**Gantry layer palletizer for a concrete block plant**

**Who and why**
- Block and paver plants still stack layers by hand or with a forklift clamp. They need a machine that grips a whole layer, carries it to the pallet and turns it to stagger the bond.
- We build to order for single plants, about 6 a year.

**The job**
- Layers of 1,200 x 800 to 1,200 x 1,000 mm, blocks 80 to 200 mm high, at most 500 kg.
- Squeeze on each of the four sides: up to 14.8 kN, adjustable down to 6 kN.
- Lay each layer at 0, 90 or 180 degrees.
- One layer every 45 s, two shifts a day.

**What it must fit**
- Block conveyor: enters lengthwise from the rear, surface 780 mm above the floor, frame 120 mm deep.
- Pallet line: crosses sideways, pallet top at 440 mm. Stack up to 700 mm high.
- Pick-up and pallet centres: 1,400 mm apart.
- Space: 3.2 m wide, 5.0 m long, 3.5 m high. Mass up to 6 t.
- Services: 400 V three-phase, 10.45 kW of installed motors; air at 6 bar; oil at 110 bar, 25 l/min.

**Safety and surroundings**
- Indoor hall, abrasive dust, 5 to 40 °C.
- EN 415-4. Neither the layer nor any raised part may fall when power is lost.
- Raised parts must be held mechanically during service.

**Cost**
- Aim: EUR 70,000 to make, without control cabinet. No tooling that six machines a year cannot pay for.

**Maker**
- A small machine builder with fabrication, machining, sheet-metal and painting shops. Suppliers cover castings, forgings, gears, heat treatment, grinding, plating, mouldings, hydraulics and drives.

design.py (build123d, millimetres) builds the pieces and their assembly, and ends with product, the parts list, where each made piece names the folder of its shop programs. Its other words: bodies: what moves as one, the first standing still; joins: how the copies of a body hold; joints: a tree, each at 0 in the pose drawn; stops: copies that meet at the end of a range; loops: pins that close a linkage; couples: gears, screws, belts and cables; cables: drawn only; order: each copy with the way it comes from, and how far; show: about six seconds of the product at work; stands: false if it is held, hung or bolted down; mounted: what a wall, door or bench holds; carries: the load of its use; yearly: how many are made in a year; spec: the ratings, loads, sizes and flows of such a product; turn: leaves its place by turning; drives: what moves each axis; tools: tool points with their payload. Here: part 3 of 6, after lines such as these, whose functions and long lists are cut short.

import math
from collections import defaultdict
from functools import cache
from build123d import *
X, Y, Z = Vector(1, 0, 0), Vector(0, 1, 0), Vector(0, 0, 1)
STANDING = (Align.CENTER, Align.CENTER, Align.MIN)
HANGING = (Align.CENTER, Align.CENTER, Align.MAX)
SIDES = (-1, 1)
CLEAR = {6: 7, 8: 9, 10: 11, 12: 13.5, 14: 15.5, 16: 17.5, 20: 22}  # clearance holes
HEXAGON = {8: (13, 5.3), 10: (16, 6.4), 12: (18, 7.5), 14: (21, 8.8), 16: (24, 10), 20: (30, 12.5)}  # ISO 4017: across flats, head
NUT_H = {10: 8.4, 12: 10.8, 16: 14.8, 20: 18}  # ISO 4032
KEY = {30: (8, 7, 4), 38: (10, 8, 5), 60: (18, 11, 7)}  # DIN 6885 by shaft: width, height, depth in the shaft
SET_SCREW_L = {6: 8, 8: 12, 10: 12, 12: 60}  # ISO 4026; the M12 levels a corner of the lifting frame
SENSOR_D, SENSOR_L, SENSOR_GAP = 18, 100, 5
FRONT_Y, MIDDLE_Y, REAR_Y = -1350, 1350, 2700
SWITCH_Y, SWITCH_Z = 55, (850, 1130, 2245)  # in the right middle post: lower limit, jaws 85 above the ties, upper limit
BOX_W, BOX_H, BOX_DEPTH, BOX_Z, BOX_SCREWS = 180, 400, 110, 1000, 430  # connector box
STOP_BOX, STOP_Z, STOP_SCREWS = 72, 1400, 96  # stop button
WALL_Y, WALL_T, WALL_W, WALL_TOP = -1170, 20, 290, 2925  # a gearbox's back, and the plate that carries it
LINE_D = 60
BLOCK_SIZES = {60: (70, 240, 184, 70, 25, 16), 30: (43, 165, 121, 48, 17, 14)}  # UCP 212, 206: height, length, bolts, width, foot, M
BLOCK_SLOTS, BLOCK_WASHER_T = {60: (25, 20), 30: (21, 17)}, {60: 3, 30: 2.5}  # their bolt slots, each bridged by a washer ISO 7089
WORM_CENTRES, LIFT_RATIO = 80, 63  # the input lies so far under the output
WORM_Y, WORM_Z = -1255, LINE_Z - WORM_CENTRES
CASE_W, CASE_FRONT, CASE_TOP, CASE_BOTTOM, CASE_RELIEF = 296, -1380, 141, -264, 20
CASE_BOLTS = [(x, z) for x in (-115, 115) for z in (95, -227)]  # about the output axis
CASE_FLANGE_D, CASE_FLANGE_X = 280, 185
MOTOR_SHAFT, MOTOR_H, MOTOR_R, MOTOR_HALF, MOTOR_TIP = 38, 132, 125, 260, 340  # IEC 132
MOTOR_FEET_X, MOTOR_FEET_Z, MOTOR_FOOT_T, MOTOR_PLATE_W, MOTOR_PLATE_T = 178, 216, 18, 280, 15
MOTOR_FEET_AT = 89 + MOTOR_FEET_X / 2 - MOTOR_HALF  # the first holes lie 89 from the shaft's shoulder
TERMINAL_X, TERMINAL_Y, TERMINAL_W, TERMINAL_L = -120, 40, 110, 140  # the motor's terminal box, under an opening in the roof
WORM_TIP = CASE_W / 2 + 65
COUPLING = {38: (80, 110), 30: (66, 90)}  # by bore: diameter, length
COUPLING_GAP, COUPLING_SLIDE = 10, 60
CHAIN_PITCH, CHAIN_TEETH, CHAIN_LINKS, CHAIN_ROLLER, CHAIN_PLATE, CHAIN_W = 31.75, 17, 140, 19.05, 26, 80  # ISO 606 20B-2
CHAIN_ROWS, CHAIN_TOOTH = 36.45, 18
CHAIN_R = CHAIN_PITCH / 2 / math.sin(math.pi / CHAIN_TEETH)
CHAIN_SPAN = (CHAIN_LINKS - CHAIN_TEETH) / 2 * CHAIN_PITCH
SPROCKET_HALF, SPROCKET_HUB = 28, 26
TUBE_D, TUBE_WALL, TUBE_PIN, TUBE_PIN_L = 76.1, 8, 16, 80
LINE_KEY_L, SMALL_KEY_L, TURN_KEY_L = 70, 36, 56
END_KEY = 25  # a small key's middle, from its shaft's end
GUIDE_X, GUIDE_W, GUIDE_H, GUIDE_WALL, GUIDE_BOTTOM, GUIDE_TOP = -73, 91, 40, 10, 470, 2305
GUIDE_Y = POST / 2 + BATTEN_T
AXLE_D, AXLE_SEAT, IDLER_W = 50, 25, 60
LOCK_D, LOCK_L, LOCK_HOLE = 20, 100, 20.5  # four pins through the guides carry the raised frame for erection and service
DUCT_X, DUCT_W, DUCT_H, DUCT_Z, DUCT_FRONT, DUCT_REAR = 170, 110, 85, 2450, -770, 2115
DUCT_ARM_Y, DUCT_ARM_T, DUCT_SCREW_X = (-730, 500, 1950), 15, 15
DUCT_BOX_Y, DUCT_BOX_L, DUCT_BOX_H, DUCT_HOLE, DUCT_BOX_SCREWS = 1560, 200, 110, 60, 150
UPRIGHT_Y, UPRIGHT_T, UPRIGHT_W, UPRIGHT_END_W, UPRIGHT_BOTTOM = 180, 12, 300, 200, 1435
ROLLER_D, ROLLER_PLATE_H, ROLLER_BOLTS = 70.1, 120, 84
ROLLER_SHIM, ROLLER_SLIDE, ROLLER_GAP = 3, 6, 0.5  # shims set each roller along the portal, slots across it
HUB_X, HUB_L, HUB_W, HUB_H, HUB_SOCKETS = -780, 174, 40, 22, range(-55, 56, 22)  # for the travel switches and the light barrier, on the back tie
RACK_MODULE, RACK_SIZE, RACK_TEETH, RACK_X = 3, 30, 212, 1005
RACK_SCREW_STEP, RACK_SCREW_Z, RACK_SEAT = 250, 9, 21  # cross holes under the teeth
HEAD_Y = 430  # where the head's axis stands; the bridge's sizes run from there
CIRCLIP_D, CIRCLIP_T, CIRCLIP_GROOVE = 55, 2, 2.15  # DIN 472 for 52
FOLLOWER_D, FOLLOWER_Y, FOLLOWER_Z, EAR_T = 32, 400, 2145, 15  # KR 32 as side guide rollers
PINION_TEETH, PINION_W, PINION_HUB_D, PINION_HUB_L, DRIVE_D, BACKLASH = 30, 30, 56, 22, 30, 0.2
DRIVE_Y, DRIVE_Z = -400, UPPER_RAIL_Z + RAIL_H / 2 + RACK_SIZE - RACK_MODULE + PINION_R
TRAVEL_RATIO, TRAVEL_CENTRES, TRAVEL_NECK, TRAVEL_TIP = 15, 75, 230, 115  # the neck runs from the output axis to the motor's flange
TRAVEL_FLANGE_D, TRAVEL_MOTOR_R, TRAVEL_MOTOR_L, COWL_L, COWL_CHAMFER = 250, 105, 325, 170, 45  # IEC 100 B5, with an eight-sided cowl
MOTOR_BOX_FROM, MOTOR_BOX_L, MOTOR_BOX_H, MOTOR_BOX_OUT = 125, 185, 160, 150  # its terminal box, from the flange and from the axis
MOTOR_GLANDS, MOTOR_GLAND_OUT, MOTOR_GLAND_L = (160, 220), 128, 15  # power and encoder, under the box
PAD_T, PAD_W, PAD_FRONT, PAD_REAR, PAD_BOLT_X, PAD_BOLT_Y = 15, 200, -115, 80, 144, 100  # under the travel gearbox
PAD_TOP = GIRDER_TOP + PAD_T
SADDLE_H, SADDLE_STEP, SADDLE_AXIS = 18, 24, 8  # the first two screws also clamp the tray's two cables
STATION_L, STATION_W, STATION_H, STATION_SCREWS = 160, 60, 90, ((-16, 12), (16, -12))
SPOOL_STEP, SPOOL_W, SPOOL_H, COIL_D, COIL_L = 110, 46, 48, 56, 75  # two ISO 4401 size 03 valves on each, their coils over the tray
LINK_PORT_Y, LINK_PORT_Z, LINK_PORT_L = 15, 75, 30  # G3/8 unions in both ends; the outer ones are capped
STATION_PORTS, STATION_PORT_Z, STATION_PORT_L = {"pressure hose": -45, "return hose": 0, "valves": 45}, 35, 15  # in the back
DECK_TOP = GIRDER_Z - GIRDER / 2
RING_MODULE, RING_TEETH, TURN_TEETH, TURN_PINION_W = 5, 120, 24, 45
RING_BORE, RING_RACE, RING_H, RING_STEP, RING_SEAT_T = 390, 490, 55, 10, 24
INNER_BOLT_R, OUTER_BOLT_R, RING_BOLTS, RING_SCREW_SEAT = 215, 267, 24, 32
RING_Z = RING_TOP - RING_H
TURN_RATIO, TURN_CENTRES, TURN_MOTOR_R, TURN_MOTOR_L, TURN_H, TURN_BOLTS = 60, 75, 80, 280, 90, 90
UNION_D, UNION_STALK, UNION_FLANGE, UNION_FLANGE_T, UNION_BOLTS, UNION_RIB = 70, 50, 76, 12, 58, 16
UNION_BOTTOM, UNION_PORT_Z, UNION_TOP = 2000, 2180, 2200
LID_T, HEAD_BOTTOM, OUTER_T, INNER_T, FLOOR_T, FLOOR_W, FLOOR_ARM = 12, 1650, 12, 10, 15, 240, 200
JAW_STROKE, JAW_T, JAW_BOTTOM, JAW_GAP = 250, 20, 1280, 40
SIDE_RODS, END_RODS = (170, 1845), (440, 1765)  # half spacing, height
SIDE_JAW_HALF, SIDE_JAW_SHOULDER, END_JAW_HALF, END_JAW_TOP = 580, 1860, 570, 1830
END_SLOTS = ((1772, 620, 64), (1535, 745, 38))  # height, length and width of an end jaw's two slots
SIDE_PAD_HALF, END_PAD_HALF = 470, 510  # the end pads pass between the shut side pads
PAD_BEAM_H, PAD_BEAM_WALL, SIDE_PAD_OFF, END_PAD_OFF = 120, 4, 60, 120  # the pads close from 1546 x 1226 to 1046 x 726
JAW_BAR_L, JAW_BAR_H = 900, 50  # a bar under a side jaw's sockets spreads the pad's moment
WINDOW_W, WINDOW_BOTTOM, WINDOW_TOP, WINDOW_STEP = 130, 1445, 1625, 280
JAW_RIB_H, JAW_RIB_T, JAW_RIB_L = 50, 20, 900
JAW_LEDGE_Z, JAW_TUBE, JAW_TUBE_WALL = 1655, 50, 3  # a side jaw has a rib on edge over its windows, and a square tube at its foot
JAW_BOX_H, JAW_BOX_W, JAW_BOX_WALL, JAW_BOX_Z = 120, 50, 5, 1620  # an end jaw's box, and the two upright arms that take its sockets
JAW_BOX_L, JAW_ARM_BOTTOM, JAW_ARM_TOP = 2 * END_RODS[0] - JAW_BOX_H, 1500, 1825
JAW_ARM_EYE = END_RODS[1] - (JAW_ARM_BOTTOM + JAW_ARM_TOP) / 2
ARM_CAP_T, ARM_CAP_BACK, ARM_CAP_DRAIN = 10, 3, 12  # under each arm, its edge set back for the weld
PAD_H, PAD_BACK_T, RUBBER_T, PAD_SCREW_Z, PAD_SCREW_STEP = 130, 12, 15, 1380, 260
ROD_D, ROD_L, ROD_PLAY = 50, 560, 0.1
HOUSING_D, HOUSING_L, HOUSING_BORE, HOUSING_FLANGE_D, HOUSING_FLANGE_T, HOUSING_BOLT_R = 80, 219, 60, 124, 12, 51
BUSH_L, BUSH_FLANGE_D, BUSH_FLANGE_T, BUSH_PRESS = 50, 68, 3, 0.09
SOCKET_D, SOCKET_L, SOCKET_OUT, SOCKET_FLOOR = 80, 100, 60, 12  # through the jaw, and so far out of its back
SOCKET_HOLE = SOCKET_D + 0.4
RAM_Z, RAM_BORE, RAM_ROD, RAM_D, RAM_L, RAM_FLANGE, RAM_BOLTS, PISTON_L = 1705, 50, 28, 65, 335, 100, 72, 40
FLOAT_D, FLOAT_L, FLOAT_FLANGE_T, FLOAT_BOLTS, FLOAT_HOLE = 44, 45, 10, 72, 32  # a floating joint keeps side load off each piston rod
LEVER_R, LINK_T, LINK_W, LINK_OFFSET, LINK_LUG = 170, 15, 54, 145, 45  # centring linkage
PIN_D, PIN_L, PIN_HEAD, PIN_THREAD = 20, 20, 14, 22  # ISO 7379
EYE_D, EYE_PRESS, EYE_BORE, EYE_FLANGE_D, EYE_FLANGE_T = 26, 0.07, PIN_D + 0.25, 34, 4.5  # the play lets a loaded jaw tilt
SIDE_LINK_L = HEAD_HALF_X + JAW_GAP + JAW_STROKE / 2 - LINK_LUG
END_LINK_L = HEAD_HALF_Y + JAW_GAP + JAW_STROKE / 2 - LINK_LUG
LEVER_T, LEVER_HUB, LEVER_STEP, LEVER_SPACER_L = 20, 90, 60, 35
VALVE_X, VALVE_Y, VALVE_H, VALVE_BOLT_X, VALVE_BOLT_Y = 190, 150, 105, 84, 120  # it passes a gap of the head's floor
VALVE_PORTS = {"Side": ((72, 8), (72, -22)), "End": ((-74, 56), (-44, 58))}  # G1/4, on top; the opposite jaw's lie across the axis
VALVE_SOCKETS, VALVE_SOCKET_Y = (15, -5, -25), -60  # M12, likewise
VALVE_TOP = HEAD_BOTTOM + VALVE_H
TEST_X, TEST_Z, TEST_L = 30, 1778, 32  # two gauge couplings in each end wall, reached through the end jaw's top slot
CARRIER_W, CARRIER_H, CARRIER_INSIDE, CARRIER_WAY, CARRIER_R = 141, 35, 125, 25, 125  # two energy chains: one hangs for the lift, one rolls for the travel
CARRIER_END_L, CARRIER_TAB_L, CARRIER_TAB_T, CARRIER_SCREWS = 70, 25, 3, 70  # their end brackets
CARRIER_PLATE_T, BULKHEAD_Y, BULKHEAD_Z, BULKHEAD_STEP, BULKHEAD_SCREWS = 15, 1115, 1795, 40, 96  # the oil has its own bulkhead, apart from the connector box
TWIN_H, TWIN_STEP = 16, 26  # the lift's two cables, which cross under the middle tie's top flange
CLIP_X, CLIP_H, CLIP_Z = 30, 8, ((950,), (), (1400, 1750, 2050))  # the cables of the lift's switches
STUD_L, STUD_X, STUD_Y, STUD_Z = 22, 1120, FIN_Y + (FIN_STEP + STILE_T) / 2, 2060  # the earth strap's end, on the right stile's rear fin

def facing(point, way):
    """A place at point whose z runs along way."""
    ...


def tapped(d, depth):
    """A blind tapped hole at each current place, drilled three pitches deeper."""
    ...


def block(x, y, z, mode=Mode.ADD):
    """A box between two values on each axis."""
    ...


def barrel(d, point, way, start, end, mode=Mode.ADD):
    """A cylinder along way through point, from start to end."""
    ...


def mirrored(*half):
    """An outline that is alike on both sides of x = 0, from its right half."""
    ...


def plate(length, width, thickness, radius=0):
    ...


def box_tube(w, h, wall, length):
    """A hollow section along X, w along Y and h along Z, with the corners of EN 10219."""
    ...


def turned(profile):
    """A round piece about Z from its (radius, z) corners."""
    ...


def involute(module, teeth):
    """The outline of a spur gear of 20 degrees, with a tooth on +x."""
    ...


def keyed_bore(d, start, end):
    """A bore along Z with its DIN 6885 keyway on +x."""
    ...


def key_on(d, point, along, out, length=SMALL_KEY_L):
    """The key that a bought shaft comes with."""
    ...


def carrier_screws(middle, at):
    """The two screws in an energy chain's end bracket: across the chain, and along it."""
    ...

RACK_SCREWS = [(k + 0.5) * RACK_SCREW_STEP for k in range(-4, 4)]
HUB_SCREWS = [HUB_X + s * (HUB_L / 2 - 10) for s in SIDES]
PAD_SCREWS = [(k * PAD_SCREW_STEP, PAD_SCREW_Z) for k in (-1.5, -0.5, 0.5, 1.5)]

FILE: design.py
PAD_HOLES = [(x, z - JAW_BOTTOM - PAD_H / 2) for x, z in PAD_SCREWS]  # from the pad's middle


def jaw_plate(rods, *half):
    """Its back is on +z; half is the right half of its outline."""
    with BuildPart() as jaw:
        with BuildSketch():
            mirrored(*half)
        extrude(amount=JAW_T / 2, both=True)
        with Locations(*[(s * rods[0], rods[1]) for s in SIDES]):
            Hole(SOCKET_HOLE / 2)
        with Locations((0, RAM_Z)):
            Hole(FLOAT_HOLE / 2)
            with GridLocations(FLOAT_BOLTS, 0, 2, 1):
                Hole(10 / 2)
    return jaw.part


@cache
def make_side_jaw():
    y, z = SIDE_RODS
    with BuildPart() as jaw:
        add(jaw_plate(SIDE_RODS, (SIDE_JAW_HALF, JAW_BOTTOM), (SIDE_JAW_HALF, SIDE_JAW_SHOULDER), (y + 110, SIDE_JAW_SHOULDER), (y + 60, z + 35), (y + 30, z + 65)))
        with Locations(*PAD_SCREWS):
            Hole(CLEAR[8] / 2)
        with BuildSketch():
            with Locations((0, (WINDOW_BOTTOM + WINDOW_TOP) / 2)), GridLocations(WINDOW_STEP, 0, 3, 1):
                RectangleRounded(WINDOW_W, WINDOW_TOP - WINDOW_BOTTOM, 45)
        extrude(amount=JAW_T, both=True, mode=Mode.SUBTRACT)
    return jaw.part


@cache
def make_end_jaw():
    """Its pad is screwed on from the inside, into blind holes."""
    with BuildPart() as jaw:
        add(jaw_plate(END_RODS, (END_JAW_HALF, JAW_BOTTOM), (END_JAW_HALF, END_JAW_TOP - 50), (END_JAW_HALF - 50, END_JAW_TOP)))
        with BuildSketch():
            for z, length, width in END_SLOTS:
                with Locations((0, z)):
                    RectangleRounded(length, width, 15)
        extrude(amount=JAW_T, both=True, mode=Mode.SUBTRACT)
        with Locations(*[facing((*at, -JAW_T / 2), -Z) for at in PAD_SCREWS]):
            tapped(8, 11)
    return jaw.part


@cache
def make_jaw_rib():
    return plate(JAW_RIB_L, JAW_RIB_H, JAW_RIB_T)


@cache
def make_jaw_box():
    return box_tube(JAW_BOX_H, JAW_BOX_W, JAW_BOX_WALL, JAW_BOX_L)


@cache
def make_jaw_tube():
    return box_tube(JAW_TUBE, JAW_TUBE, JAW_TUBE_WALL, JAW_RIB_L)


@cache
def make_jaw_bar():
    return plate(JAW_BAR_L, JAW_BAR_H, SOCKET_OUT)


@cache
def make_jaw_arm():
    """Passes the end of the end jaw's long slot and leads the pad's moment into a socket; drawn with x upward."""
    with BuildPart() as arm:
        add(box_tube(JAW_BOX_H, JAW_BOX_W, JAW_BOX_WALL, JAW_ARM_TOP - JAW_ARM_BOTTOM))
        with Locations((JAW_ARM_EYE, 0)):
            Hole(SOCKET_HOLE / 2)
    return arm.part


@cache
def make_arm_cap():
    """Closes an arm's lower end and spreads the jaw's thrust over the arm's width; its edge on y = 0 is welded to the jaw."""
    with BuildPart() as cap:
        with BuildSketch() as shape:
            Rectangle(JAW_BOX_H - 2 * ARM_CAP_BACK, JAW_BOX_W - ARM_CAP_BACK, align=(Align.CENTER, Align.MIN))
            fillet(shape.vertices().group_by(Axis.Y)[-1], 2 * JAW_BOX_WALL - ARM_CAP_BACK)
        extrude(amount=ARM_CAP_T / 2, both=True)
        with Locations((0, JAW_BOX_W / 2)):
            Hole(ARM_CAP_DRAIN / 2)
    return cap.part


def pad_beam(half, depth):
    """Holds a pad so far in from its jaw."""
    with BuildPart() as beam:
        add(box_tube(PAD_BEAM_H, depth, PAD_BEAM_WALL, 2 * half))
        with Locations(*PAD_HOLES):
            Hole(CLEAR[8] / 2)
    return beam.part


@cache
def make_side_pad_beam():
    return pad_beam(SIDE_PAD_HALF, SIDE_PAD_OFF)


@cache
def make_end_pad_beam():
    return pad_beam(END_PAD_HALF, END_PAD_OFF)


@cache
def make_jaw_lug():
    with BuildPart() as lug:
        with BuildSketch():
            mirrored((45, 0), (45, 20), (22, LINK_LUG + 25))
        extrude(amount=LEVER_T / 2, both=True)
        with Locations((0, LINK_LUG)):
            Hole(16 / 2)
    return lug.part


def pad_back(half, hole):
    with BuildPart() as back:
        add(plate(2 * half, PAD_H, PAD_BACK_T, 5))
        with Locations(*PAD_HOLES):
            Hole(hole / 2)
    return back.part


@cache
def make_side_pad_back():
    return pad_back(SIDE_PAD_HALF, 8)


@cache
def make_end_pad_back():
    return pad_back(END_PAD_HALF, CLEAR[8])


@cache
def make_side_pad():
    return plate(2 * SIDE_PAD_HALF, PAD_H, RUBBER_T, 5)


@cache
def make_end_pad():
    with BuildPart() as pad:
        add(plate(2 * END_PAD_HALF, PAD_H, RUBBER_T, 5))
        with Locations(*PAD_HOLES):
            Hole(18 / 2)  # the screws' heads lie 7 under its face
    return pad.part


@cache
def make_lever():
    with BuildPart() as lever:
        with BuildSketch():
            SlotCenterToCenter(2 * LEVER_R, LINK_W)
            mirrored((LEVER_HUB / 4, -LEVER_HUB / 2), (LEVER_R, -LINK_W / 2), (LEVER_R, LINK_W / 2), (LEVER_HUB / 4, LEVER_HUB / 2))
        extrude(amount=LEVER_T / 2, both=True)
        Hole(HOUSING_BORE / 2)
        with GridLocations(2 * LEVER_R, 0, 2, 1):
            Hole(16 / 2)
    return lever.part


def link(length):
    with BuildPart() as bar:
        with BuildSketch():
            SlotCenterToCenter(length, LINK_W)
        extrude(amount=LINK_T / 2, both=True)
        with GridLocations(length, 0, 2, 1):
            Hole(EYE_D / 2)
    return bar.part


@cache
def make_side_link():
    return link(SIDE_LINK_L)


@cache
def make_end_link():
    return link(END_LINK_L)


LEVER_SPACER_BORE = ROD_D + 0.2


@cache
def make_lever_spacer():
    with BuildPart() as spacer:
        Cylinder(BUSH_FLANGE_D / 2, LEVER_SPACER_L, align=HANGING)
        Hole(LEVER_SPACER_BORE / 2)
    return spacer.part


# ================================================================ standard parts
def hexagon(flats, start, end):
    with BuildPart() as prism:
        with BuildSketch(Plane.XY.offset(start)):
            RegularPolygon(flats / 2, 6, major_radius=False)
        extrude(amount=end - start)
    return prism.part


@cache
def make_bolt(d, length):
    with BuildPart() as bolt:
        add(hexagon(HEXAGON[d][0], 0, HEXAGON[d][1]))
        Cylinder(d / 2, length, align=HANGING)
    return bolt.part


@cache
def make_nut(d):
    with BuildPart() as nut:
        add(hexagon(HEXAGON[d][0], 0, NUT_H[d]))
        Hole(d / 2)
    return nut.part


@cache
def make_cap_screw(d, length):
    head, socket = {6: (10, 5), 8: (13, 6), 12: (18, 10)}[d]
    with BuildPart() as screw:
        Cylinder(head / 2, d, align=STANDING)
        Cylinder(d / 2, length, align=HANGING)
        add(hexagon(socket, d / 2, d), mode=Mode.SUBTRACT)
    return screw.part


@cache
def make_button_screw(length):
    with BuildPart() as screw:
        add(turned([(0, -length), (3, -length), (3, 0), (5.25, 0), (5.25, 0.5), (4.5, 1.6), (2.5, 3.3), (0, 3.3)]))
        add(hexagon(4, 1, 3.3), mode=Mode.SUBTRACT)
    return screw.part


@cache
def make_set_screw(d):
    with BuildPart() as screw:
        Cylinder(d / 2, SET_SCREW_L[d], align=HANGING)
        add(hexagon(d / 2, -3, 0), mode=Mode.SUBTRACT)
    return screw.part


@cache
def make_ring(bore, outside, width):
    """A washer, or one ring of a ball bearing."""
    with BuildPart() as ring:
        Cylinder(outside / 2, width, align=STANDING)
        Hole(bore / 2)
    return ring.part


@cache
def make_spring_pin():
    """ISO 8748, as it sits in its hole."""
    with BuildPart() as pin:
        Cylinder(TUBE_PIN / 2, TUBE_PIN_L, align=STANDING)
        chamfer(pin.edges().filter_by(GeomType.CIRCLE), 1)
        Hole(4)
    return pin.part


@cache
def make_key(d, length):
    with BuildPart() as key:
        with BuildSketch():
            SlotOverall(length, KEY[d][0])
        extrude(amount=KEY[d][1])
    return key.part


@cache
def make_link_screw():
    """ISO 7379; z = 0 is the shoulder that seats."""
    with BuildPart() as screw:
        add(turned([(0, -PIN_THREAD), (8, -PIN_THREAD), (8, 0), (PIN_D / 2 - 0.03, 0), (PIN_D / 2 - 0.03, PIN_L), (15, PIN_L), (15, PIN_L + PIN_HEAD), (0, PIN_L + PIN_HEAD)]))
        add(hexagon(10, PIN_L + 6, PIN_L + PIN_HEAD), mode=Mode.SUBTRACT)
    return screw.part


@cache
def make_circlip():
    with BuildPart() as clip:
        Cylinder(CIRCLIP_D / 2, CIRCLIP_T, align=HANGING)
        with Locations((1, 0)):
            Hole(23)
        block((0, CIRCLIP_D), (-6, 6), (-CIRCLIP_T, 0), Mode.SUBTRACT)
    return clip.part


@cache
def make_grease_nipple():
    with BuildPart() as nipple:
        add(turned([(0, -6), (3, -6), (3, 0), (2, 3), (2, 6), (3.25, 7.5), (2.2, 10), (0, 10)]))
        add(hexagon(7, 0, 3))
    return nipple.part


@cache
def make_earth_stud():
    with BuildPart() as stud:
        Cylinder(4, STUD_L, align=STANDING)
        Cylinder(8, 3, align=STANDING)
        add(hexagon(13, 3, 14))  # the strap's lug under its nut
    return stud.part


@cache
def make_buffer(d, height, stud):
    return turned([(0, -stud), (stud / 2, -stud), (stud / 2, 0), (d / 2, 0), (d / 2, height - 4), (d / 2 - 4, height), (0, height)])

@cache
def make_locking_pin():
    """z = 0 is its handle's shoulder."""
    r = LOCK_D / 2 - 0.03
    return turned([(0, -LOCK_L - 12), (r - 2, -LOCK_L - 12), (r, -LOCK_L - 10), (r, 0), (14, 0), (14, 6), (11, 12), (11, 28), (20, 34), (20, 40), (6, 40), (6, 46), (0, 46)])


@cache
def make_sensor():
    """Its face is at z = 0, its M12 plug at the other end."""
    return turned([(0, 0), (SENSOR_D / 2, 0), (SENSOR_D / 2, SENSOR_L), (6, SENSOR_L), (6, SENSOR_L + 10), (0, SENSOR_L + 10)])


@cache
def make_sensor_nut():
    with BuildPart() as nut:
        add(hexagon(24, 0, 4))
        Hole(SENSOR_D / 2)
    return nut.part


@cache
def make_thin_nut():
    with BuildPart() as nut:
        add(hexagon(18, 0, 6))
        Hole(12 / 2)
    return nut.part


@cache
def make_cam_follower():
    """The stud of a KR 32."""
    with BuildPart() as follower:
        add(turned([(0, -25), (6, -25), (6, 0), (11.5, 0), (11.5, 0.6), (8, 0.6), (8, 14.6), (11.5, 14.6), (11.5, 15.2), (0, 15.2)]))
        add(hexagon(6, 10, 15.2), mode=Mode.SUBTRACT)
    return follower.part


@cache
def make_follower_ring():
    return turned([(8.03, 0.63), (FOLLOWER_D / 2, 0.63), (FOLLOWER_D / 2, 14.57), (8.03, 14.57)])


# ================================================================ bought units
ROLLER_REACH = UPRIGHT_Y - ROLLER_SHIM - GUIDE_Y - GUIDE_WALL - ROLLER_GAP


@cache
def make_guide_roller():
    """A combined roller's stud on its plate, which lies on z = 0."""
    with BuildPart() as roller:
        Box(ROLLER_PLATE_H, 80, 15, align=STANDING)
        barrel(40, (0, 0, 0), Z, 15, ROLLER_REACH - 3)
        barrel(50, (0, 0, 0), Z, 32, 42)  # the row of rollers
        barrel(22, (0, 0, ROLLER_REACH - 11), Y, -9, 9)
        with GridLocations(ROLLER_BOLTS, 0, 2, 1):
            Hole(12 / 2)
    return roller.part


@cache
def make_roller_ring():
    """Runs between the guide's flanges."""
    with BuildPart() as ring:
        add(turned([(20.03, 27), (ROLLER_D / 2, 27), (ROLLER_D / 2, ROLLER_REACH - 5), (ROLLER_D / 2 - 2, ROLLER_REACH - 3), (20.03, ROLLER_REACH - 3)]))
        barrel(50.06, (0, 0, 0), Z, 31.97, 42.03, Mode.SUBTRACT)
    return ring.part


@cache
def make_pillow_block(d):
    """The shaft runs along Z, the foot lies on the -x side."""
    height, length, bolts, width, foot, _ = BLOCK_SIZES[d]
    with BuildPart() as housing:
        block((-height, foot - height), (-length / 2, length / 2), (-width / 2, width / 2))
        block((-height, 0), (3 - height, height - 3), (-0.3 * width, 0.3 * width))
        Cylinder(height - 3, 0.6 * width)
        Hole(0.75 * d + 0.03)
        Cylinder(0.82 * d + 0.03, 0.3 * width + 0.06, mode=Mode.SUBTRACT)
        with BuildSketch(Plane.YZ):
            with GridLocations(bolts, 0, 2, 1):
                SlotOverall(*BLOCK_SLOTS[d])
        extrude(amount=-height, mode=Mode.SUBTRACT)
    return housing.part


def insert_screw(d):
    """Thread, and place along the shaft, of a bearing insert's set screw."""
    return (10, 30) if d == LINE_D else (6, 19)


@cache
def make_bearing_insert(d):
    width, (thread, z) = BLOCK_SIZES[d][3], insert_screw(d)
    with BuildPart() as ring:
        barrel(1.5 * d, (0, 0, 0), Z, -0.35 * width, z + thread)
        Cylinder(0.82 * d, 0.3 * width)
        Hole(d / 2)
        barrel(thread, (0, 0, z), X, 0, d, Mode.SUBTRACT)
    return ring.part


def sprocket_rim():
    tip, drum = CHAIN_R + 8, CHAIN_R - CHAIN_PLATE / 2 - 0.05
    with BuildPart() as rim:
        Cylinder(drum, 2 * SPROCKET_HALF)
        with BuildSketch(*[Plane.XY.offset(s * CHAIN_ROWS / 2) for s in SIDES]):
            Circle(tip)
            with PolarLocations(CHAIN_R, CHAIN_TEETH):
                Circle(CHAIN_ROLLER / 2 + 0.1, mode=Mode.SUBTRACT)
                Polygon((-3, -8), (12, -15), (12, 15), (-3, 8), align=None, mode=Mode.SUBTRACT)
        extrude(amount=CHAIN_TOOTH / 2, both=True)
    return rim.part


SPROCKET_SCREW = SPROCKET_HALF + SPROCKET_HUB - 9


@cache
def make_sprocket():
    with BuildPart() as sprocket:
        add(sprocket_rim())
        barrel(100, (0, 0, 0), Z, SPROCKET_HALF, SPROCKET_HALF + SPROCKET_HUB)
        barrel(10, (0, 0, SPROCKET_SCREW), -X, 0, LINE_D, Mode.SUBTRACT)
        keyed_bore(LINE_D, -SPROCKET_HALF, SPROCKET_HALF + SPROCKET_HUB)
    return sprocket.part


@cache
def make_idler():
    with BuildPart() as idler:
        add(sprocket_rim())
        Hole(42.06 / 2)
        Cylinder(52.06 / 2, 40.06, mode=Mode.SUBTRACT)
    return idler.part


@cache
def make_idler_hub():
    with BuildPart() as hub:
        Cylinder(42 / 2, IDLER_W)
        Cylinder(52 / 2, 40)
        Hole(AXLE_SEAT / 2)
    return hub.part


@cache
def make_chain():
    """An endless duplex chain, its falls along Y and the inner one on -x."""
    half = int(CHAIN_SPAN / CHAIN_PITCH / 2) - 2
    pins = [(s * CHAIN_R, k * CHAIN_PITCH) for s in SIDES for k in range(-half, half + 1)]
    waists = [(x + s * (CHAIN_PLATE / 2 + 9), y + CHAIN_PITCH / 2) for x, y in pins for s in SIDES]
    inner, outer = (CHAIN_ROWS - CHAIN_TOOTH) / 2 - 0.8, (CHAIN_ROWS + CHAIN_TOOTH) / 2 + 0.8
    with BuildSketch() as plates:
        SlotCenterToCenter(CHAIN_SPAN, 2 * CHAIN_R + CHAIN_PLATE, rotation=90)
        SlotCenterToCenter(CHAIN_SPAN, 2 * CHAIN_R - CHAIN_PLATE, rotation=90, mode=Mode.SUBTRACT)
        with Locations(*waists):
            Circle(12, mode=Mode.SUBTRACT)
    with BuildPart() as chain:
        for low, high in ((-CHAIN_W / 2, -outer), (-inner, inner), (outer, CHAIN_W / 2)):
            extrude(Pos(0, 0, low) * plates.sketch, high - low, dir=Z, clean=False)
        with Locations(*[(x, y) for x, y in pins if x > 0]):
            Cylinder(CHAIN_ROLLER / 2, 2 * outer + 2)
    return chain.part


def gearbox_case(side):
    """About the output axis, in the input's plane; the input is on the side toward the motor. The left one has the encoder's flange."""
    front, back, half = CASE_FRONT - WORM_Y, WALL_Y - WORM_Y, CASE_W / 2
    face, worm = front + CASE_RELIEF, (0, 0, -WORM_CENTRES)
    with BuildPart() as case:
        block((-half, half), (face, back), (CASE_BOTTOM, CASE_TOP))
        fillet(case.edges().filter_by(Axis.Y), 14)
        for s in SIDES:
            block((s * (half - 12), s * half), (front, face), (CASE_BOTTOM + 14, CASE_TOP - 14))
        for x, z in CASE_BOLTS:
            barrel(46, (x, 0, z), Y, front, face)
        barrel(236, (0, 0, 0), Y, face - 8, face)
        block((-80, 80), (face - 14, face), (-235, -90))
        barrel(160, (0, 0, 0), Y, front, face)
        barrel(100, (0, 0, 0), Y, front - 8, face)
        with Locations(facing((0, front, 0), -Y)), PolarLocations(65, 6):
            Cylinder(7, 5, align=STANDING)  # cover screws
        barrel(110, worm, X, -half - 10, half + 10)
        barrel(30, (side * half, -30, 95), X, 0, side * 14)  # breather
        if side < 0:
            barrel(190, worm, -X, half, CASE_FLANGE_X - 16)
            barrel(CASE_FLANGE_D, worm, -X, CASE_FLANGE_X - 16, CASE_FLANGE_X)
            with Locations(facing((-CASE_FLANGE_X, 0, -WORM_CENTRES), X)), PolarLocations(120, 4, 45):
                Hole(14 / 2, 16)
        barrel(220, (0, 0, 0), Y, -45, 45, Mode.SUBTRACT)  # oil room
        block((-95, 95), (-45, 45), (-200, -40), Mode.SUBTRACT)
        barrel(85.06, (0, 0, 0), Y, -95.03, back, Mode.SUBTRACT)
        barrel(MOTOR_SHAFT + 0.03, worm, X * side, -CASE_W, half if side > 0 else CASE_W, Mode.SUBTRACT)
        for x, z in CASE_BOLTS:
            barrel(CLEAR[12], (x, 0, z), Y, front, back, Mode.SUBTRACT)
    return case.part


@cache
def make_left_gearbox():
    return gearbox_case(-1)


@cache
def make_right_gearbox():
    return gearbox_case(1)


@cache
def make_worm_wheel():
    with BuildPart() as wheel:
        barrel(85, (0, 0, 0), Z, -95, WALL_Y - WORM_Y - 3)
        Cylinder(50, 89.94)
        Cylinder(WORM_CENTRES - 25.5, 56)
        keyed_bore(LINE_D, -95, 95)
        with Locations((0, 0, WALL_Y - WORM_Y - 3)):
            Cone(LINE_D / 2 - 1, LINE_D / 2 + 2, 3, align=HANGING, mode=Mode.SUBTRACT)  # lead-in
    return wheel.part


@cache
def make_worm(tail):
    """The input end is on +z; the other end runs on for tail."""
    with BuildPart() as worm:
        barrel(MOTOR_SHAFT - 0.03, (0, 0, 0), Z, -tail, WORM_TIP)
        Cylinder(25, 189.94)
        key_on(MOTOR_SHAFT, (0, 0, WORM_TIP - END_KEY), Z, X)
    return worm.part


@cache
def make_lift_encoder():
    with BuildPart() as encoder:
        add(turned([(19.5, 0), (38, 0), (38, 14), (58, 14), (58, 44), (54, 48), (0, 48), (0, 34), (19.5, 34)]))
        barrel(16, (0, 0, 29), X, 50, 68)  # plug
    return encoder.part


@cache
def make_lift_motor():
    """Along X, its feet on +y and its terminal box on top; the brake is at the +x end."""
    with BuildPart() as motor:
        barrel(2 * MOTOR_R - 26, (0, 0, 0), X, -MOTOR_HALF + 40, 150)
        with Locations(facing((-40, 0, 0), X)), PolarLocations(MOTOR_R - 9, 24):
            Box(18, 5, 300)  # fins
        barrel(2 * MOTOR_R - 4, (0, 0, 0), X, 150, MOTOR_HALF)
        barrel(120, (0, 0, 0), X, -MOTOR_HALF, 0)
        for s in SIDES:
            feet = (MOTOR_FEET_AT - 110, MOTOR_FEET_AT + 110)
            block(feet, (60, MOTOR_H), (s * 70, s * 90))
            block(feet, (MOTOR_H - MOTOR_FOOT_T, MOTOR_H), (s * 70, s * 128))
        with Locations((TERMINAL_X, TERMINAL_Y, 70)):
            Box(TERMINAL_L, TERMINAL_W, 120, align=STANDING)
        barrel(32, (TERMINAL_X - TERMINAL_L / 2, TERMINAL_Y, 160), -X, 0, 25)  # gland
        barrel(131, (0, 0, 0), X, -160.03, 80.03, Mode.SUBTRACT)
        barrel(171, (0, 0, 0), X, 169.5, 190.5, Mode.SUBTRACT)
        barrel(MOTOR_SHAFT + 0.03, (0, 0, 0), X, -MOTOR_TIP, MOTOR_TIP, Mode.SUBTRACT)
        with Locations(facing((MOTOR_FEET_AT, MOTOR_H, 0), Y)):
            with Locations(*[(a * MOTOR_FEET_Z / 2, b * MOTOR_FEET_X / 2) for a in SIDES for b in SIDES]):
                Hole(12 / 2, MOTOR_FOOT_T)  # for M10
    return motor.part


@cache
def make_lift_rotor():
    with BuildPart() as rotor:
        barrel(MOTOR_SHAFT - 0.03, (0, 0, 0), X, -MOTOR_TIP, MOTOR_TIP)
        barrel(130, (0, 0, 0), X, -160, 80)
        barrel(170, (0, 0, 0), X, 170, 190)  # brake disc
        for s in SIDES:
            key_on(MOTOR_SHAFT, (s * (MOTOR_TIP - END_KEY), 0, 0), X, Z)
    return rotor.part


@cache
def make_coupling(d):
    outside, length = COUPLING[d]
    with BuildPart() as coupling:
        Cylinder(outside / 2 - 4, length)
        Cylinder(outside / 2, 0.3 * length)
        for s in SIDES:
            barrel(8, (0, 0, s * (COUPLING_GAP / 2 + END_KEY)), -X, 0, outside, Mode.SUBTRACT)
        keyed_bore(d, -length / 2, length / 2)
    return coupling.part


NECK, ENCODER_L = 100, 45  # from a small gearbox's output axis to its input's face; the encoder behind a motor's brake
TURN_ROTOR = (TURN_CENTRES, TURN_MOTOR_R, TURN_MOTOR_L, NECK)
TRAVEL_ROTOR = (TRAVEL_CENTRES, TRAVEL_MOTOR_R, TRAVEL_MOTOR_L - ENCODER_L, TRAVEL_NECK)


def small_gearbox(centres, radius, neck=NECK):
    """The output runs along Z, the worm along X above it, toward a motor on +x."""
    worm = (0, centres, 0)
    with BuildPart() as case:
        block((-80, 80), (-72, centres + 45), (-55, 55))
        fillet(case.edges().filter_by(Axis.Z), 20)
        Cylinder(50, 124)
        barrel(90, worm, X, -88, neck)
        barrel(2 * radius, worm, X, neck - 12, neck)
        barrel(2 * centres - 20, (0, 0, 0), Z, -20.03, 20.03, Mode.SUBTRACT)
        barrel(44, worm, X, -45, 45, Mode.SUBTRACT)
        barrel(20.06, worm, X, -70, neck, Mode.SUBTRACT)
        Hole(DRIVE_D / 2 + 0.015)
    return case.part


@cache
def make_travel_gearbox():
    foot = PAD_TOP - DRIVE_Z
    with BuildPart() as case:
        add(small_gearbox(TRAVEL_CENTRES, TRAVEL_FLANGE_D / 2, TRAVEL_NECK))
        with Locations(facing((NECK, TRAVEL_CENTRES, 0), X)):  # the bell of the motor's adapter
            add(turned([(40, 0), (55, 0), (70, TRAVEL_NECK - NECK - 12), (40, TRAVEL_NECK - NECK - 12)]))
        block((-60, 60), (foot, -70), (-45, 45))
        block((-70, 70), (foot, foot + 15), (-90, 90))
        for a in SIDES:
            for b in SIDES:
                barrel(CLEAR[10], (a * PAD_BOLT_Y / 2, 0, b * PAD_BOLT_X / 2), Y, foot, foot + 15, Mode.SUBTRACT)
    return case.part


@cache
def make_turn_gearbox():
    with BuildPart() as case:
        add(small_gearbox(TURN_CENTRES, TURN_MOTOR_R))
        block((-62, 62), (-62, 62), (-TURN_H, -54))
        barrel(70, (0, 0, 0), -Z, TURN_H, TURN_H + 5)
        Hole(DRIVE_D / 2 + 0.015)
        with Locations((0, 0, -TURN_H)), GridLocations(TURN_BOLTS, TURN_BOLTS, 2, 2):
            Hole(10 / 2, 22)
    return case.part


def rotor_room(centres, radius, length, neck):
    axis, end = (0, centres, 0), neck + length
    barrel(radius + 1, axis, X, neck + 29.97, neck + 0.5 * length + 0.03, Mode.SUBTRACT)
    barrel(radius + 21, axis, X, end - 80.5, end - 64.5, Mode.SUBTRACT)
    barrel(20.06, axis, X, neck, end + 30, Mode.SUBTRACT)


@cache
def make_turn_motor():
    """In its gearbox's frame: finned body, cowl over brake and fan, encoder, and the terminal box on +z."""
    centres, radius, length, _ = TURN_ROTOR
    axis, end = (0, centres, 0), NECK + length
    with BuildPart() as motor:
        barrel(2 * radius, axis, X, NECK, NECK + 14)
        barrel(2 * radius - 30, axis, X, NECK, end)
        with Locations(facing((NECK + 0.28 * length, centres, 0), X)), PolarLocations(radius - 12, 20):
            Box(16, 4, 0.5 * length)
        barrel(2 * radius - 4, axis, X, NECK + 0.55 * length, end)
        barrel(70, axis, X, end, end + ENCODER_L)
        block((NECK + 0.35 * length, NECK + 0.35 * length + 130), (centres - 60, centres + 60), (radius - 30, radius + 50))
        rotor_room(*TURN_ROTOR)
    return motor.part


@cache
def make_travel_motor():
    """In its gearbox's frame. The cowl covers brake, fan and encoder; the box on +z takes the leads of all."""
    axis, end, box = (0, TRAVEL_CENTRES, 0), TRAVEL_NECK + TRAVEL_MOTOR_L, TRAVEL_NECK + MOTOR_BOX_FROM
    with BuildPart() as motor:
        with BuildSketch(Plane.XY.offset(TRAVEL_MOTOR_R - 45)):
            with Locations((box + MOTOR_BOX_L / 2, TRAVEL_CENTRES)):
                RectangleRounded(MOTOR_BOX_L, MOTOR_BOX_H, 14)
        extrude(amount=MOTOR_BOX_OUT - TRAVEL_MOTOR_R + 45)
        chamfer(motor.edges().group_by(Axis.Z)[-1], 8)
        with Locations((box + MOTOR_BOX_L / 2, TRAVEL_CENTRES, MOTOR_BOX_OUT)), GridLocations(MOTOR_BOX_L - 40, MOTOR_BOX_H - 40, 2, 2):
            Cylinder(5, 3, align=STANDING)  # the lid's screws
        with BuildSketch(Plane.YZ.offset(end)) as cowl:
            with Locations((TRAVEL_CENTRES, 0)):
                Rectangle(2 * TRAVEL_MOTOR_R, 2 * TRAVEL_MOTOR_R)
            chamfer(cowl.vertices(), COWL_CHAMFER)
            fillet(cowl.vertices(), 30)
        extrude(amount=-COWL_L)
        fillet(motor.edges().group_by(Axis.X)[-1], 12)
        with Locations(facing((end, TRAVEL_CENTRES, 0), X)), GridLocations(22, 22, 6, 6):
            Box(12, 12, 6, mode=Mode.SUBTRACT)  # the fan's grille
        barrel(TRAVEL_FLANGE_D, axis, X, TRAVEL_NECK, TRAVEL_NECK + 16)
        barrel(2 * TRAVEL_MOTOR_R - 30, axis, X, TRAVEL_NECK, end - COWL_L)
        with Locations(facing((TRAVEL_NECK + 30, TRAVEL_CENTRES, 0), X)), PolarLocations(TRAVEL_MOTOR_R - 11, 24):
            Box(16, 4, TRAVEL_MOTOR_L - COWL_L - 30, align=STANDING)  # fins
        for x in MOTOR_GLANDS:
            barrel(24, (TRAVEL_NECK + x, TRAVEL_CENTRES - MOTOR_BOX_H / 2, MOTOR_GLAND_OUT), -Y, 0, MOTOR_GLAND_L)
        rotor_room(*TRAVEL_ROTOR)
    return motor.part


@cache
def make_small_rotor(centres, radius, length, neck):
    axis, end = (0, centres, 0), neck + length
    with BuildPart() as rotor:
        barrel(20, axis, X, -68, end + 28)
        barrel(36, axis, X, -40, 40)  # worm
        barrel(radius, axis, X, neck + 30, neck + 0.5 * length)
        barrel(radius + 20, axis, X, end - 80, end - 65)  # brake disc
    return rotor.part


@cache
def make_travel_output():
    with BuildPart() as output:
        Cylinder(DRIVE_D / 2 - 0.015, 2 * TRAVEL_TIP)
        Cylinder(TRAVEL_CENTRES - 18.5, 40)
        for s in SIDES:
            key_on(DRIVE_D, (0, 0, s * (TRAVEL_TIP - END_KEY + 5)), Z, -Y)
    return output.part


TURN_TIP = DECK_TOP + TURN_H - RING_Z


@cache
def make_turn_output():
    with BuildPart() as output:
        barrel(DRIVE_D - 0.03, (0, 0, 0), Z, -TURN_TIP, 58)
        Cylinder(TURN_CENTRES - 18.5, 40)
        key_on(DRIVE_D, (0, 0, 5 + TURN_KEY_L / 2 - TURN_TIP), Z, -Y, TURN_KEY_L)
        barrel(10, (0, 0, -TURN_TIP), Z, 0, 24, Mode.SUBTRACT)  # centre hole, DIN 332
    return output.part


@cache
def make_rack():
    """Along X with a gap at its middle, teeth up; its screws go in from +y."""
    pitch, slope = math.pi * RACK_MODULE, math.tan(math.radians(20))
    root = RACK_SIZE - 2.25 * RACK_MODULE
    floor, mouth = pitch / 4 - 1.25 * RACK_MODULE * slope, pitch / 4 + RACK_MODULE * slope
    teeth = [p for k in range(RACK_TEETH // 2) for p in ((k * pitch + floor, root), (k * pitch + mouth, RACK_SIZE), ((k + 1) * pitch - mouth, RACK_SIZE), ((k + 1) * pitch - floor, root))]
    with BuildPart() as rack:
        with BuildSketch(Plane.XZ):
            mirrored((teeth[-1][0], 0), *teeth[::-1])
        extrude(amount=RACK_SIZE / 2, both=True)
        with Locations(*[facing((x, RACK_SIZE / 2, RACK_SCREW_Z), Y) for x in RACK_SCREWS]):
            CounterBoreHole(CLEAR[8] / 2, 7, RACK_SIZE - RACK_SEAT)
    return rack.part


@cache
def make_outer_race():
    """A gap of its teeth faces the pinion."""
    height = RING_H - RING_STEP
    with BuildPart() as race:
        extrude(Rot(0, 0, 180 / RING_TEETH) * involute(RING_MODULE, RING_TEETH), height, dir=Z)
        Hole(RING_RACE / 2 + 0.5)
        barrel(RING_RACE + 16.1, (0, 0, 0), Z, 19.95, 35.05, Mode.SUBTRACT)
        with Locations((0, 0, height)), PolarLocations(OUTER_BOLT_R, RING_BOLTS):
            CounterBoreHole(CLEAR[12] / 2, 10, height - RING_SCREW_SEAT)
    return race.part


@cache
def make_inner_race():
    with BuildPart() as race:
        barrel(RING_RACE - 1, (0, 0, 0), Z, RING_STEP, RING_H)
        barrel(RING_RACE + 16, (0, 0, 0), Z, 20, 35)  # the row of balls
        Hole(RING_BORE / 2)
        with Locations((0, 0, RING_H)), PolarLocations(INNER_BOLT_R, RING_BOLTS):
            Hole(12 / 2, 26)
    return race.part


RAM_FRONT = -5  # the bore's front end, from the face that bears on the wall
RAM_PORTS = (RAM_L - 18, RAM_L - 48)


@cache
def make_cylinder():
    """Both ports are at the rear, on +x; a pipe in the wall leads to the rod's side."""
    with BuildPart() as cylinder:
        Box(RAM_FLANGE, RAM_FLANGE, HOUSING_FLANGE_T, align=STANDING)
        fillet(cylinder.edges().filter_by(Axis.Z), 10)
        barrel(RAM_D, (0, 0, 0), Z, -RAM_L, 0)
        barrel(48, (0, 0, 0), Z, 0, 25)
        barrel(RAM_BORE, (0, 0, 0), Z, RAM_FRONT - JAW_STROKE - PISTON_L, RAM_FRONT, Mode.SUBTRACT)
        barrel(RAM_ROD + 0.06, (0, 0, 0), Z, RAM_FRONT, 25, Mode.SUBTRACT)
        with GridLocations(RAM_BOLTS, RAM_BOLTS, 2, 2):
            Hole(CLEAR[10] / 2, 2 * HOUSING_FLANGE_T)
        for port in RAM_PORTS:
            barrel(13.2, (0, 0, -port), X, RAM_D / 2 - 5, RAM_D, Mode.SUBTRACT)  # G1/4
    return cylinder.part


@cache
def make_piston():
    """z = 0 is the rod's end."""
    rod = JAW_GAP + JAW_STROKE - RAM_FRONT
    with BuildPart() as piston:
        barrel(RAM_ROD, (0, 0, 0), -Z, 0, rod)
        barrel(RAM_BORE - 0.06, (0, 0, 0), -Z, rod, rod + PISTON_L)
        Hole(16 / 2, 26)
    return piston.part


@cache
def make_floating_joint():
    """Its flange, on z = 0, bears on the jaw's back, so that the cylinder's pull bypasses its screws."""
    with BuildPart() as case:
        with BuildSketch():
            SlotOverall(FLOAT_BOLTS + 32, FLOAT_D)
        extrude(amount=FLOAT_FLANGE_T)
        Cylinder(FLOAT_D / 2, FLOAT_L, align=STANDING)
        Hole(27 / 2)
        barrel(35, (0, 0, 0), Z, 14, 30, Mode.SUBTRACT)
        with GridLocations(FLOAT_BOLTS, 0, 2, 1):
            Hole(CLEAR[10] / 2)
    return case.part


FLOAT_TIP = -JAW_T - 22


@cache
def make_floating_stud():
    """Screws into the piston rod."""
    with BuildPart() as stud:
        add(turned([(0, FLOAT_TIP), (8, FLOAT_TIP), (8, -JAW_T), (12, -JAW_T), (12, 14), (16, 14), (16, 30), (0, 30)]))
        add(hexagon(14, 20, 30), mode=Mode.SUBTRACT)
    return stud.part


VALVE_BOLTS = [(a * VALVE_BOLT_X / 2, b * VALVE_BOLT_Y / 2, 0) for a in SIDES for b in SIDES]


@cache
def make_valve_block():
    with BuildPart() as valves:
        Box(VALVE_X - 80, VALVE_Y, VALVE_H, align=STANDING)
        block((-VALVE_X / 2, VALVE_X / 2), (-VALVE_Y / 2, VALVE_Y / 2), (VALVE_H - 40, VALVE_H))
        for s in SIDES:
            barrel(44, (0, s * 30, 35), X, -VALVE_X / 2, VALVE_X / 2)  # solenoids
            barrel(50, (s * 68, s * 48, VALVE_H), Z, 0, 110)  # an accumulator for each pair of jaws
            for x, y in (*VALVE_PORTS["Side"], *VALVE_PORTS["End"]):
                add(Pos(s * x, s * y) * hexagon(19, VALVE_H, VALVE_H + 10))  # hose adapters
            for x in VALVE_SOCKETS:
                barrel(12, (s * x, s * VALVE_SOCKET_Y, VALVE_H), Z, 0, 10)
        with Locations(*VALVE_BOLTS):
            Hole(10 / 2, 20)
        with Locations((0, 0, VALVE_H)), GridLocations(UNION_BOLTS, UNION_BOLTS, 2, 2):
            Hole(8 / 2, 16)
    return valves.part


@cache
def make_valve_station():
    """A manifold on z = 0 with two valves, their coils toward -y; the coils are wired to the plugs in its back and ends."""
    front, axis_z = -STATION_W / 2 - 7, STATION_H + SPOOL_H / 2
    with BuildPart() as station:
        Box(STATION_L, STATION_W, STATION_H, align=STANDING)
        with Locations(*STATION_SCREWS):
            Hole(CLEAR[6] / 2)
        for s in SIDES:
            x = s * SPOOL_STEP / 2
            block((x - SPOOL_W / 2, x + SPOOL_W / 2), (front, STATION_W / 2), (STATION_H, STATION_H + SPOOL_H))
            with Locations(facing((x, front, axis_z), -Y)):  # the coil and its nut
                add(turned([(0, 0), (COIL_D / 2, 0), (COIL_D / 2, COIL_L - 4), (COIL_D / 2 - 4, COIL_L), (16, COIL_L), (16, COIL_L + 10), (0, COIL_L + 10)]))
            block((x - 14, x + 14), (front - 32, front - 4), (axis_z, axis_z + COIL_D / 2 + 14))  # its plug
            with Locations(*[facing((s * STATION_L / 2, e * LINK_PORT_Y, LINK_PORT_Z), X * s) for e in SIDES]):
                Cylinder(9, LINK_PORT_L, align=STANDING)
                add(hexagon(22, 0, 8))
                add(hexagon(22, 14, LINK_PORT_L))
            barrel(20, (s * STATION_L / 2, 0, STATION_PORT_Z), X * s, 0, STATION_PORT_L)
        with Locations(*[facing((x, STATION_W / 2, STATION_PORT_Z), Y) for x in STATION_PORTS.values()]):
            add(hexagon(22, 0, STATION_PORT_L))
    return station.part


@cache
def make_test_coupling():
    """Screwed through a wall, on which z = 0 bears; the gauge goes on under the cap."""
    with BuildPart() as tap:
        add(turned([(0, -OUTER_T - 10), (8, -OUTER_T - 10), (8, 14), (10, 14), (10, TEST_L - 2), (8, TEST_L), (0, TEST_L)]))
        add(hexagon(22, 0, 8))
    return tap.part


@cache
def make_union_rotor():
    """Its flange seals on the valve block's two ports with O-rings. Both parts of the union are drawn at their true height."""
    with BuildPart() as rotor:
        block((-UNION_FLANGE / 2, UNION_FLANGE / 2), (-UNION_FLANGE / 2, UNION_FLANGE / 2), (VALVE_TOP, VALVE_TOP + UNION_FLANGE_T))
        barrel(UNION_STALK, (0, 0, 0), Z, VALVE_TOP, UNION_BOTTOM - 1)
        barrel(40, (0, 0, 0), Z, VALVE_TOP, UNION_TOP - 10)
        barrel(UNION_STALK, (0, 0, 0), Z, UNION_BOTTOM + 10, UNION_BOTTOM + 25)
        for s in SIDES:
            for e in SIDES:
                barrel(CLEAR[8], (s * UNION_BOLTS / 2, e * UNION_BOLTS / 2, VALVE_TOP), Z, 0, UNION_FLANGE_T, Mode.SUBTRACT)
    return rotor.part


@cache
def make_union_housing():
    with BuildPart() as housing:
        barrel(UNION_D, (0, 0, 0), Z, UNION_BOTTOM, UNION_TOP)
        block((0, UNION_D / 2), (-32, 32), (UNION_PORT_Z - 30, UNION_PORT_Z + 15))  # two ports G3/8, and the slip ring's plug under them
        block((0, UNION_D / 2 + 15), (-UNION_RIB / 2, UNION_RIB / 2), (DECK_TOP - 30, DECK_TOP + 15))
        barrel(40.06, (0, 0, 0), Z, UNION_BOTTOM, UNION_TOP - 9, Mode.SUBTRACT)
        barrel(UNION_STALK + 0.06, (0, 0, 0), Z, UNION_BOTTOM + 9.97, UNION_BOTTOM + 25.03, Mode.SUBTRACT)
    return housing.part


def wall_box(width, height, depth, screws):
    """A box whose back lies on z = 0, with two lugs along Y."""
    with BuildPart() as box:
        Box(width, height, depth, align=STANDING)
        fillet(box.edges().filter_by(Axis.Z), 8)
        for s in SIDES:
            block((SWITCH_Y - 12, SWITCH_Y + 12), (s * (height / 2 - 8), s * (screws / 2 + 10)), (0, 2))
            barrel(CLEAR[6], (SWITCH_Y, s * screws / 2, 0), Z, 0, 2, Mode.SUBTRACT)
    return box.part


@cache
def make_connector_box():
    with BuildPart() as box:
        add(wall_box(BOX_W, BOX_H, BOX_DEPTH, BOX_SCREWS))
        for y in (40, 110):
            block((-55, 55), (y - 22, y + 22), (BOX_DEPTH, BOX_DEPTH + 25))  # sockets for the cabinet's cables
    return box.part


@cache
def make_oil_bulkhead():
    """The hoses come up into its -y side."""
    with BuildPart() as bulkhead:
        Box(2 * BULKHEAD_STEP, 50, CARRIER_H, align=STANDING)
        Box(BULKHEAD_SCREWS + 20, 30, CARRIER_TAB_T, align=STANDING)
        for s in SIDES:
            barrel(34, (s * BULKHEAD_STEP / 2, 0, CARRIER_H), Z, 0, 35)  # couplings for the hydraulic pack, G3/8
        with GridLocations(BULKHEAD_SCREWS, 0, 2, 1):
            Hole(CLEAR[6] / 2)
    return bulkhead.part


@cache
def make_distributor():
    with BuildPart() as hub:
        Box(HUB_L, HUB_W, HUB_H, align=STANDING)
        with Locations(*[(x, 0, HUB_H) for x in HUB_SOCKETS]):
            Cylinder(6, 10, align=STANDING)  # sockets M12
        with Locations(*[(x - HUB_X, 0) for x in HUB_SCREWS]):
            Hole(CLEAR[6] / 2)
    return hub.part


@cache
def make_stop_button():
    with BuildPart() as button:
        block((SWITCH_Y - STOP_BOX / 2, SWITCH_Y + STOP_BOX / 2), (-STOP_BOX / 2, STOP_BOX / 2), (0, 55))
        block((SWITCH_Y - 12, SWITCH_Y + 12), (-STOP_SCREWS / 2 - 10, STOP_SCREWS / 2 + 10), (0, 2))
        barrel(28, (SWITCH_Y, 0, 0), Z, 55, 72)
        barrel(40, (SWITCH_Y, 0, 0), Z, 72, 86)
        for s in SIDES:
            barrel(CLEAR[6], (SWITCH_Y, s * STOP_SCREWS / 2, 0), Z, 0, 2, Mode.SUBTRACT)
    return button.part


@cache
def make_carrier_end():
    """An energy chain's end bracket, screwed down on z = 0; the links go on toward -x, and the lines are tied to its tab on +x."""
    with BuildPart() as bracket:
        block((-CARRIER_END_L, 0), (-CARRIER_W / 2, CARRIER_W / 2), (0, CARRIER_H))
        with Locations((0, 0, CARRIER_H / 2)):
            Box(2 * CARRIER_END_L, CARRIER_INSIDE, CARRIER_WAY, mode=Mode.SUBTRACT)
        block((0, CARRIER_TAB_L), (-CARRIER_INSIDE / 2, CARRIER_INSIDE / 2), (0, CARRIER_TAB_T))
        with Locations(*[(x, y) for y, x in carrier_screws(0, CARRIER_TAB_L / 2)]):
            Hole(CLEAR[6] / 2)
    return bracket.part


@cache
def make_cable_clamp():
    """Grips two cables, which run along Y; its weld plate lies on z = 0."""
    with BuildPart() as clamp:
        block((-TWIN_H, TWIN_STEP + 12), (-15, 15), (0, 2 * TWIN_H))
        fillet(clamp.edges().filter_by(Axis.Y).group_by(Axis.Z)[-1], 5)
        for x, d in ((0, 16), (TWIN_STEP, 8)):
            barrel(d, (x, 0, TWIN_H), Y, -15, 15, Mode.SUBTRACT)
    return clamp.part


@cache
def make_cable_clip():
    with BuildPart() as clip:
        Box(20, 20, 2 * CLIP_H, align=STANDING)
        barrel(6, (0, 0, CLIP_H), Y, -10, 10, Mode.SUBTRACT)
    return clip.part


@cache
def make_cable_saddle():
    with BuildPart() as saddle:
        Box(20, SADDLE_STEP + 24, SADDLE_H, align=STANDING)
        Hole(CLEAR[6] / 2)
        for s, d in zip(SIDES, (12, 8)):
            barrel(d, (0, s * SADDLE_STEP / 2, SADDLE_AXIS), X, -10, 10, Mode.SUBTRACT)
    return saddle.part


@cache
def make_duct_box():
    """The cables' way into the duct from below."""
    with BuildPart() as box:
        Box(DUCT_W, DUCT_BOX_L, DUCT_BOX_H, align=HANGING)
        block((3 - DUCT_W / 2, DUCT_W / 2 - 3), (-55, 55), (3 - DUCT_BOX_H, 0), Mode.SUBTRACT)
        Hole(DUCT_HOLE / 2)
        with Locations(*[(-DUCT_SCREW_X, s * DUCT_BOX_SCREWS / 2) for s in SIDES]):
            Hole(6 / 2, 14)
    return box.part


# ================================================================ where each copy stands, what it is joined to, and when it goes in
PLACES, BODIES, JOINS = defaultdict(list), defaultdict(list, frame=[]), []
JOINTS, COUPLES, STOPS, LOOPS, DRIVES = [], [], [], [], []
HAND = {-1: "left", 1: "right"}
CORNERS = [(FRONT_Y, 1), (REAR_Y, -1)]  # a corner post, and the way from it to the middle


class Frame:
    """Coordinates on one body, z up. They may be left-handed, so that one description serves both sides."""

    def __init__(self, body, origin=(0, 0, 0), x=X, y=Y):
        self.body, self.origin, self.x, self.y = body, Vector(origin), x, y

    def on(self, body):
        return Frame(body, self.origin, self.x, self.y)

    def way(self, v):
        v = Vector(v)
        return self.x * v.X + self.y * v.Y + Z * v.Z

    def point(self, p):
        return self.origin + self.way(p)

    def copy(self, name, p, x, z):
        PLACES[name].append(Plane(self.point(p), x_dir=x, z_dir=z).location)
        BODIES[self.body].append(f"{name}-{len(PLACES[name])}")
        return BODIES[self.body][-1]

    def lay(self, name, p, x=X, y=Y):
        """A plate, by the ways of its x and y."""
        return self.copy(name, p, self.way(x), self.way(x).cross(self.way(y)))

    def aim(self, name, p, z=Z, x=None):
        """Any other piece, by the ways of its z and x."""
        return self.copy(name, p, self.way(x or (X if abs(z.Z) > 0.5 else Z)), self.way(z))


class Steps(list):
    """Steps of assembly in a frame; with a name they are built aside, as a group."""

    def __init__(self, frame, name=None):
        self.frame, self.name = frame, name

    def put(self, what, *moves, frame=None, **joined):
        """moves lead from its place outward; weld=[...] and the like name what it is joined to."""
        if isinstance(what, Steps):
            self.append({"group": what.name, "steps": list(what)})
        step = {"put": ["@" + what.name] if isinstance(what, Steps) else [what] if isinstance(what, str) else what}
        moves = [(frame or self.frame).way(m) for m in moves]
        if len(moves) == 1:
            step |= {"from": moves[0].normalized(), "travel": moves[0].length}
        elif moves:
            step["path"] = moves
        self.append(step)
        JOINS.extend([copy, other, kind] for kind, others in joined.items() for other in others for copy in step["put"])
        return what

    def screw(self, name, points, way, travel=300, frame=None):
        """Screws whose heads look along way."""
        return self.put([(frame or self.frame).aim(name, p, way) for p in points], way * travel, frame=frame)


def joint(name, kind, on, moves, at, axis, span=None, **more):
    JOINTS.append({"name": name, "type": kind, "on": on, "moves": moves, "at": Vector(at), "axis": axis} | ({"range": span} if span else {}) | more)


def couple(follows, drive, ratio, between, **how):
    COUPLES.append({"follows": follows, "drive": drive, "ratio": ratio, "between": between, **how})


def stop(name, value, *between):
    STOPS.append({"joint": name, "at": value, "between": between})

def set_screw(steps, frame, d, thread, on_axis, way):
    """A set screw whose tip bears on a shaft of diameter d."""
    steps.screw(f"Set screw M{thread}", [Vector(on_axis) + way * (d / 2 - 0.02 + SET_SCREW_L[thread])], way, 120, frame)


def key(steps, frame, name, d, on_axis, along, out):
    steps.put(frame.aim(name, Vector(on_axis) + out * (d / 2 - KEY[d][2]), out, along), out * 100, frame=frame)


def pillow_block(steps, fixed, shaft, d, at, along, move):
    """A housed bearing, pushed onto its shaft and locked."""
    steps.put([fixed.aim(f"Pillow block {d}", at, along, Z), shaft.aim(f"Bearing insert {d}", at, along, Z)], move, frame=fixed)
    thread, offset = insert_screw(d)
    set_screw(steps, shaft, d, thread, Vector(at) + along * offset, Z)


def coupling(steps, frame, d, at, keyway, way=X):
    return steps.put(frame.aim(f"Coupling {d}", at, X, keyway), way * 200, frame=frame)


def coupling_screws(steps, frame, d, at, keyway):
    for s in SIDES:
        set_screw(steps, frame, d, 8, Vector(at) + X * s * (COUPLING_GAP / 2 + END_KEY), -keyway)


def carrier_end(steps, frame, at, out, tab):
    """An energy chain's bracket on a face that looks along out; at is the middle of its shoulder."""
    steps.put(frame.aim("Energy chain end", at, out, tab), out * 100, frame=frame)
    steps.screw("Screw M6x12", [Vector(at) + out.cross(tab) * a + tab * b + out * CARRIER_TAB_T for a, b in carrier_screws(0, CARRIER_TAB_L / 2)], out, 100, frame)


def roller(frame, name, ring, body, at, way, x=None):
    """A bought roller's stud, and its ring, which turns on it."""
    joint(body, "hinge", frame.body, body, frame.point(at), frame.way(way))
    return [frame.aim(name, at, way, x), frame.on(body).aim(ring, at, way, x)]


def grid(centre, a, b):
    """Four points about centre, a and b apart."""
    return [Vector(centre) + a * i / 2 + b * j / 2 for i in SIDES for j in SIDES]


def circle(centre, radius, count, u=X, v=Y, start=0):
    return [Vector(centre) + (u * math.cos(a) + v * math.sin(a)) * radius for a in (math.radians(start + 360 * k / count) for k in range(count))]


WORLD, BRIDGE, HEAD = Frame("frame"), Frame("bridge", (0, HEAD_Y, 0)), Frame("head", (0, HEAD_Y, 0))
NAMED = {}  # copies that a later joint, couple or stop refers to
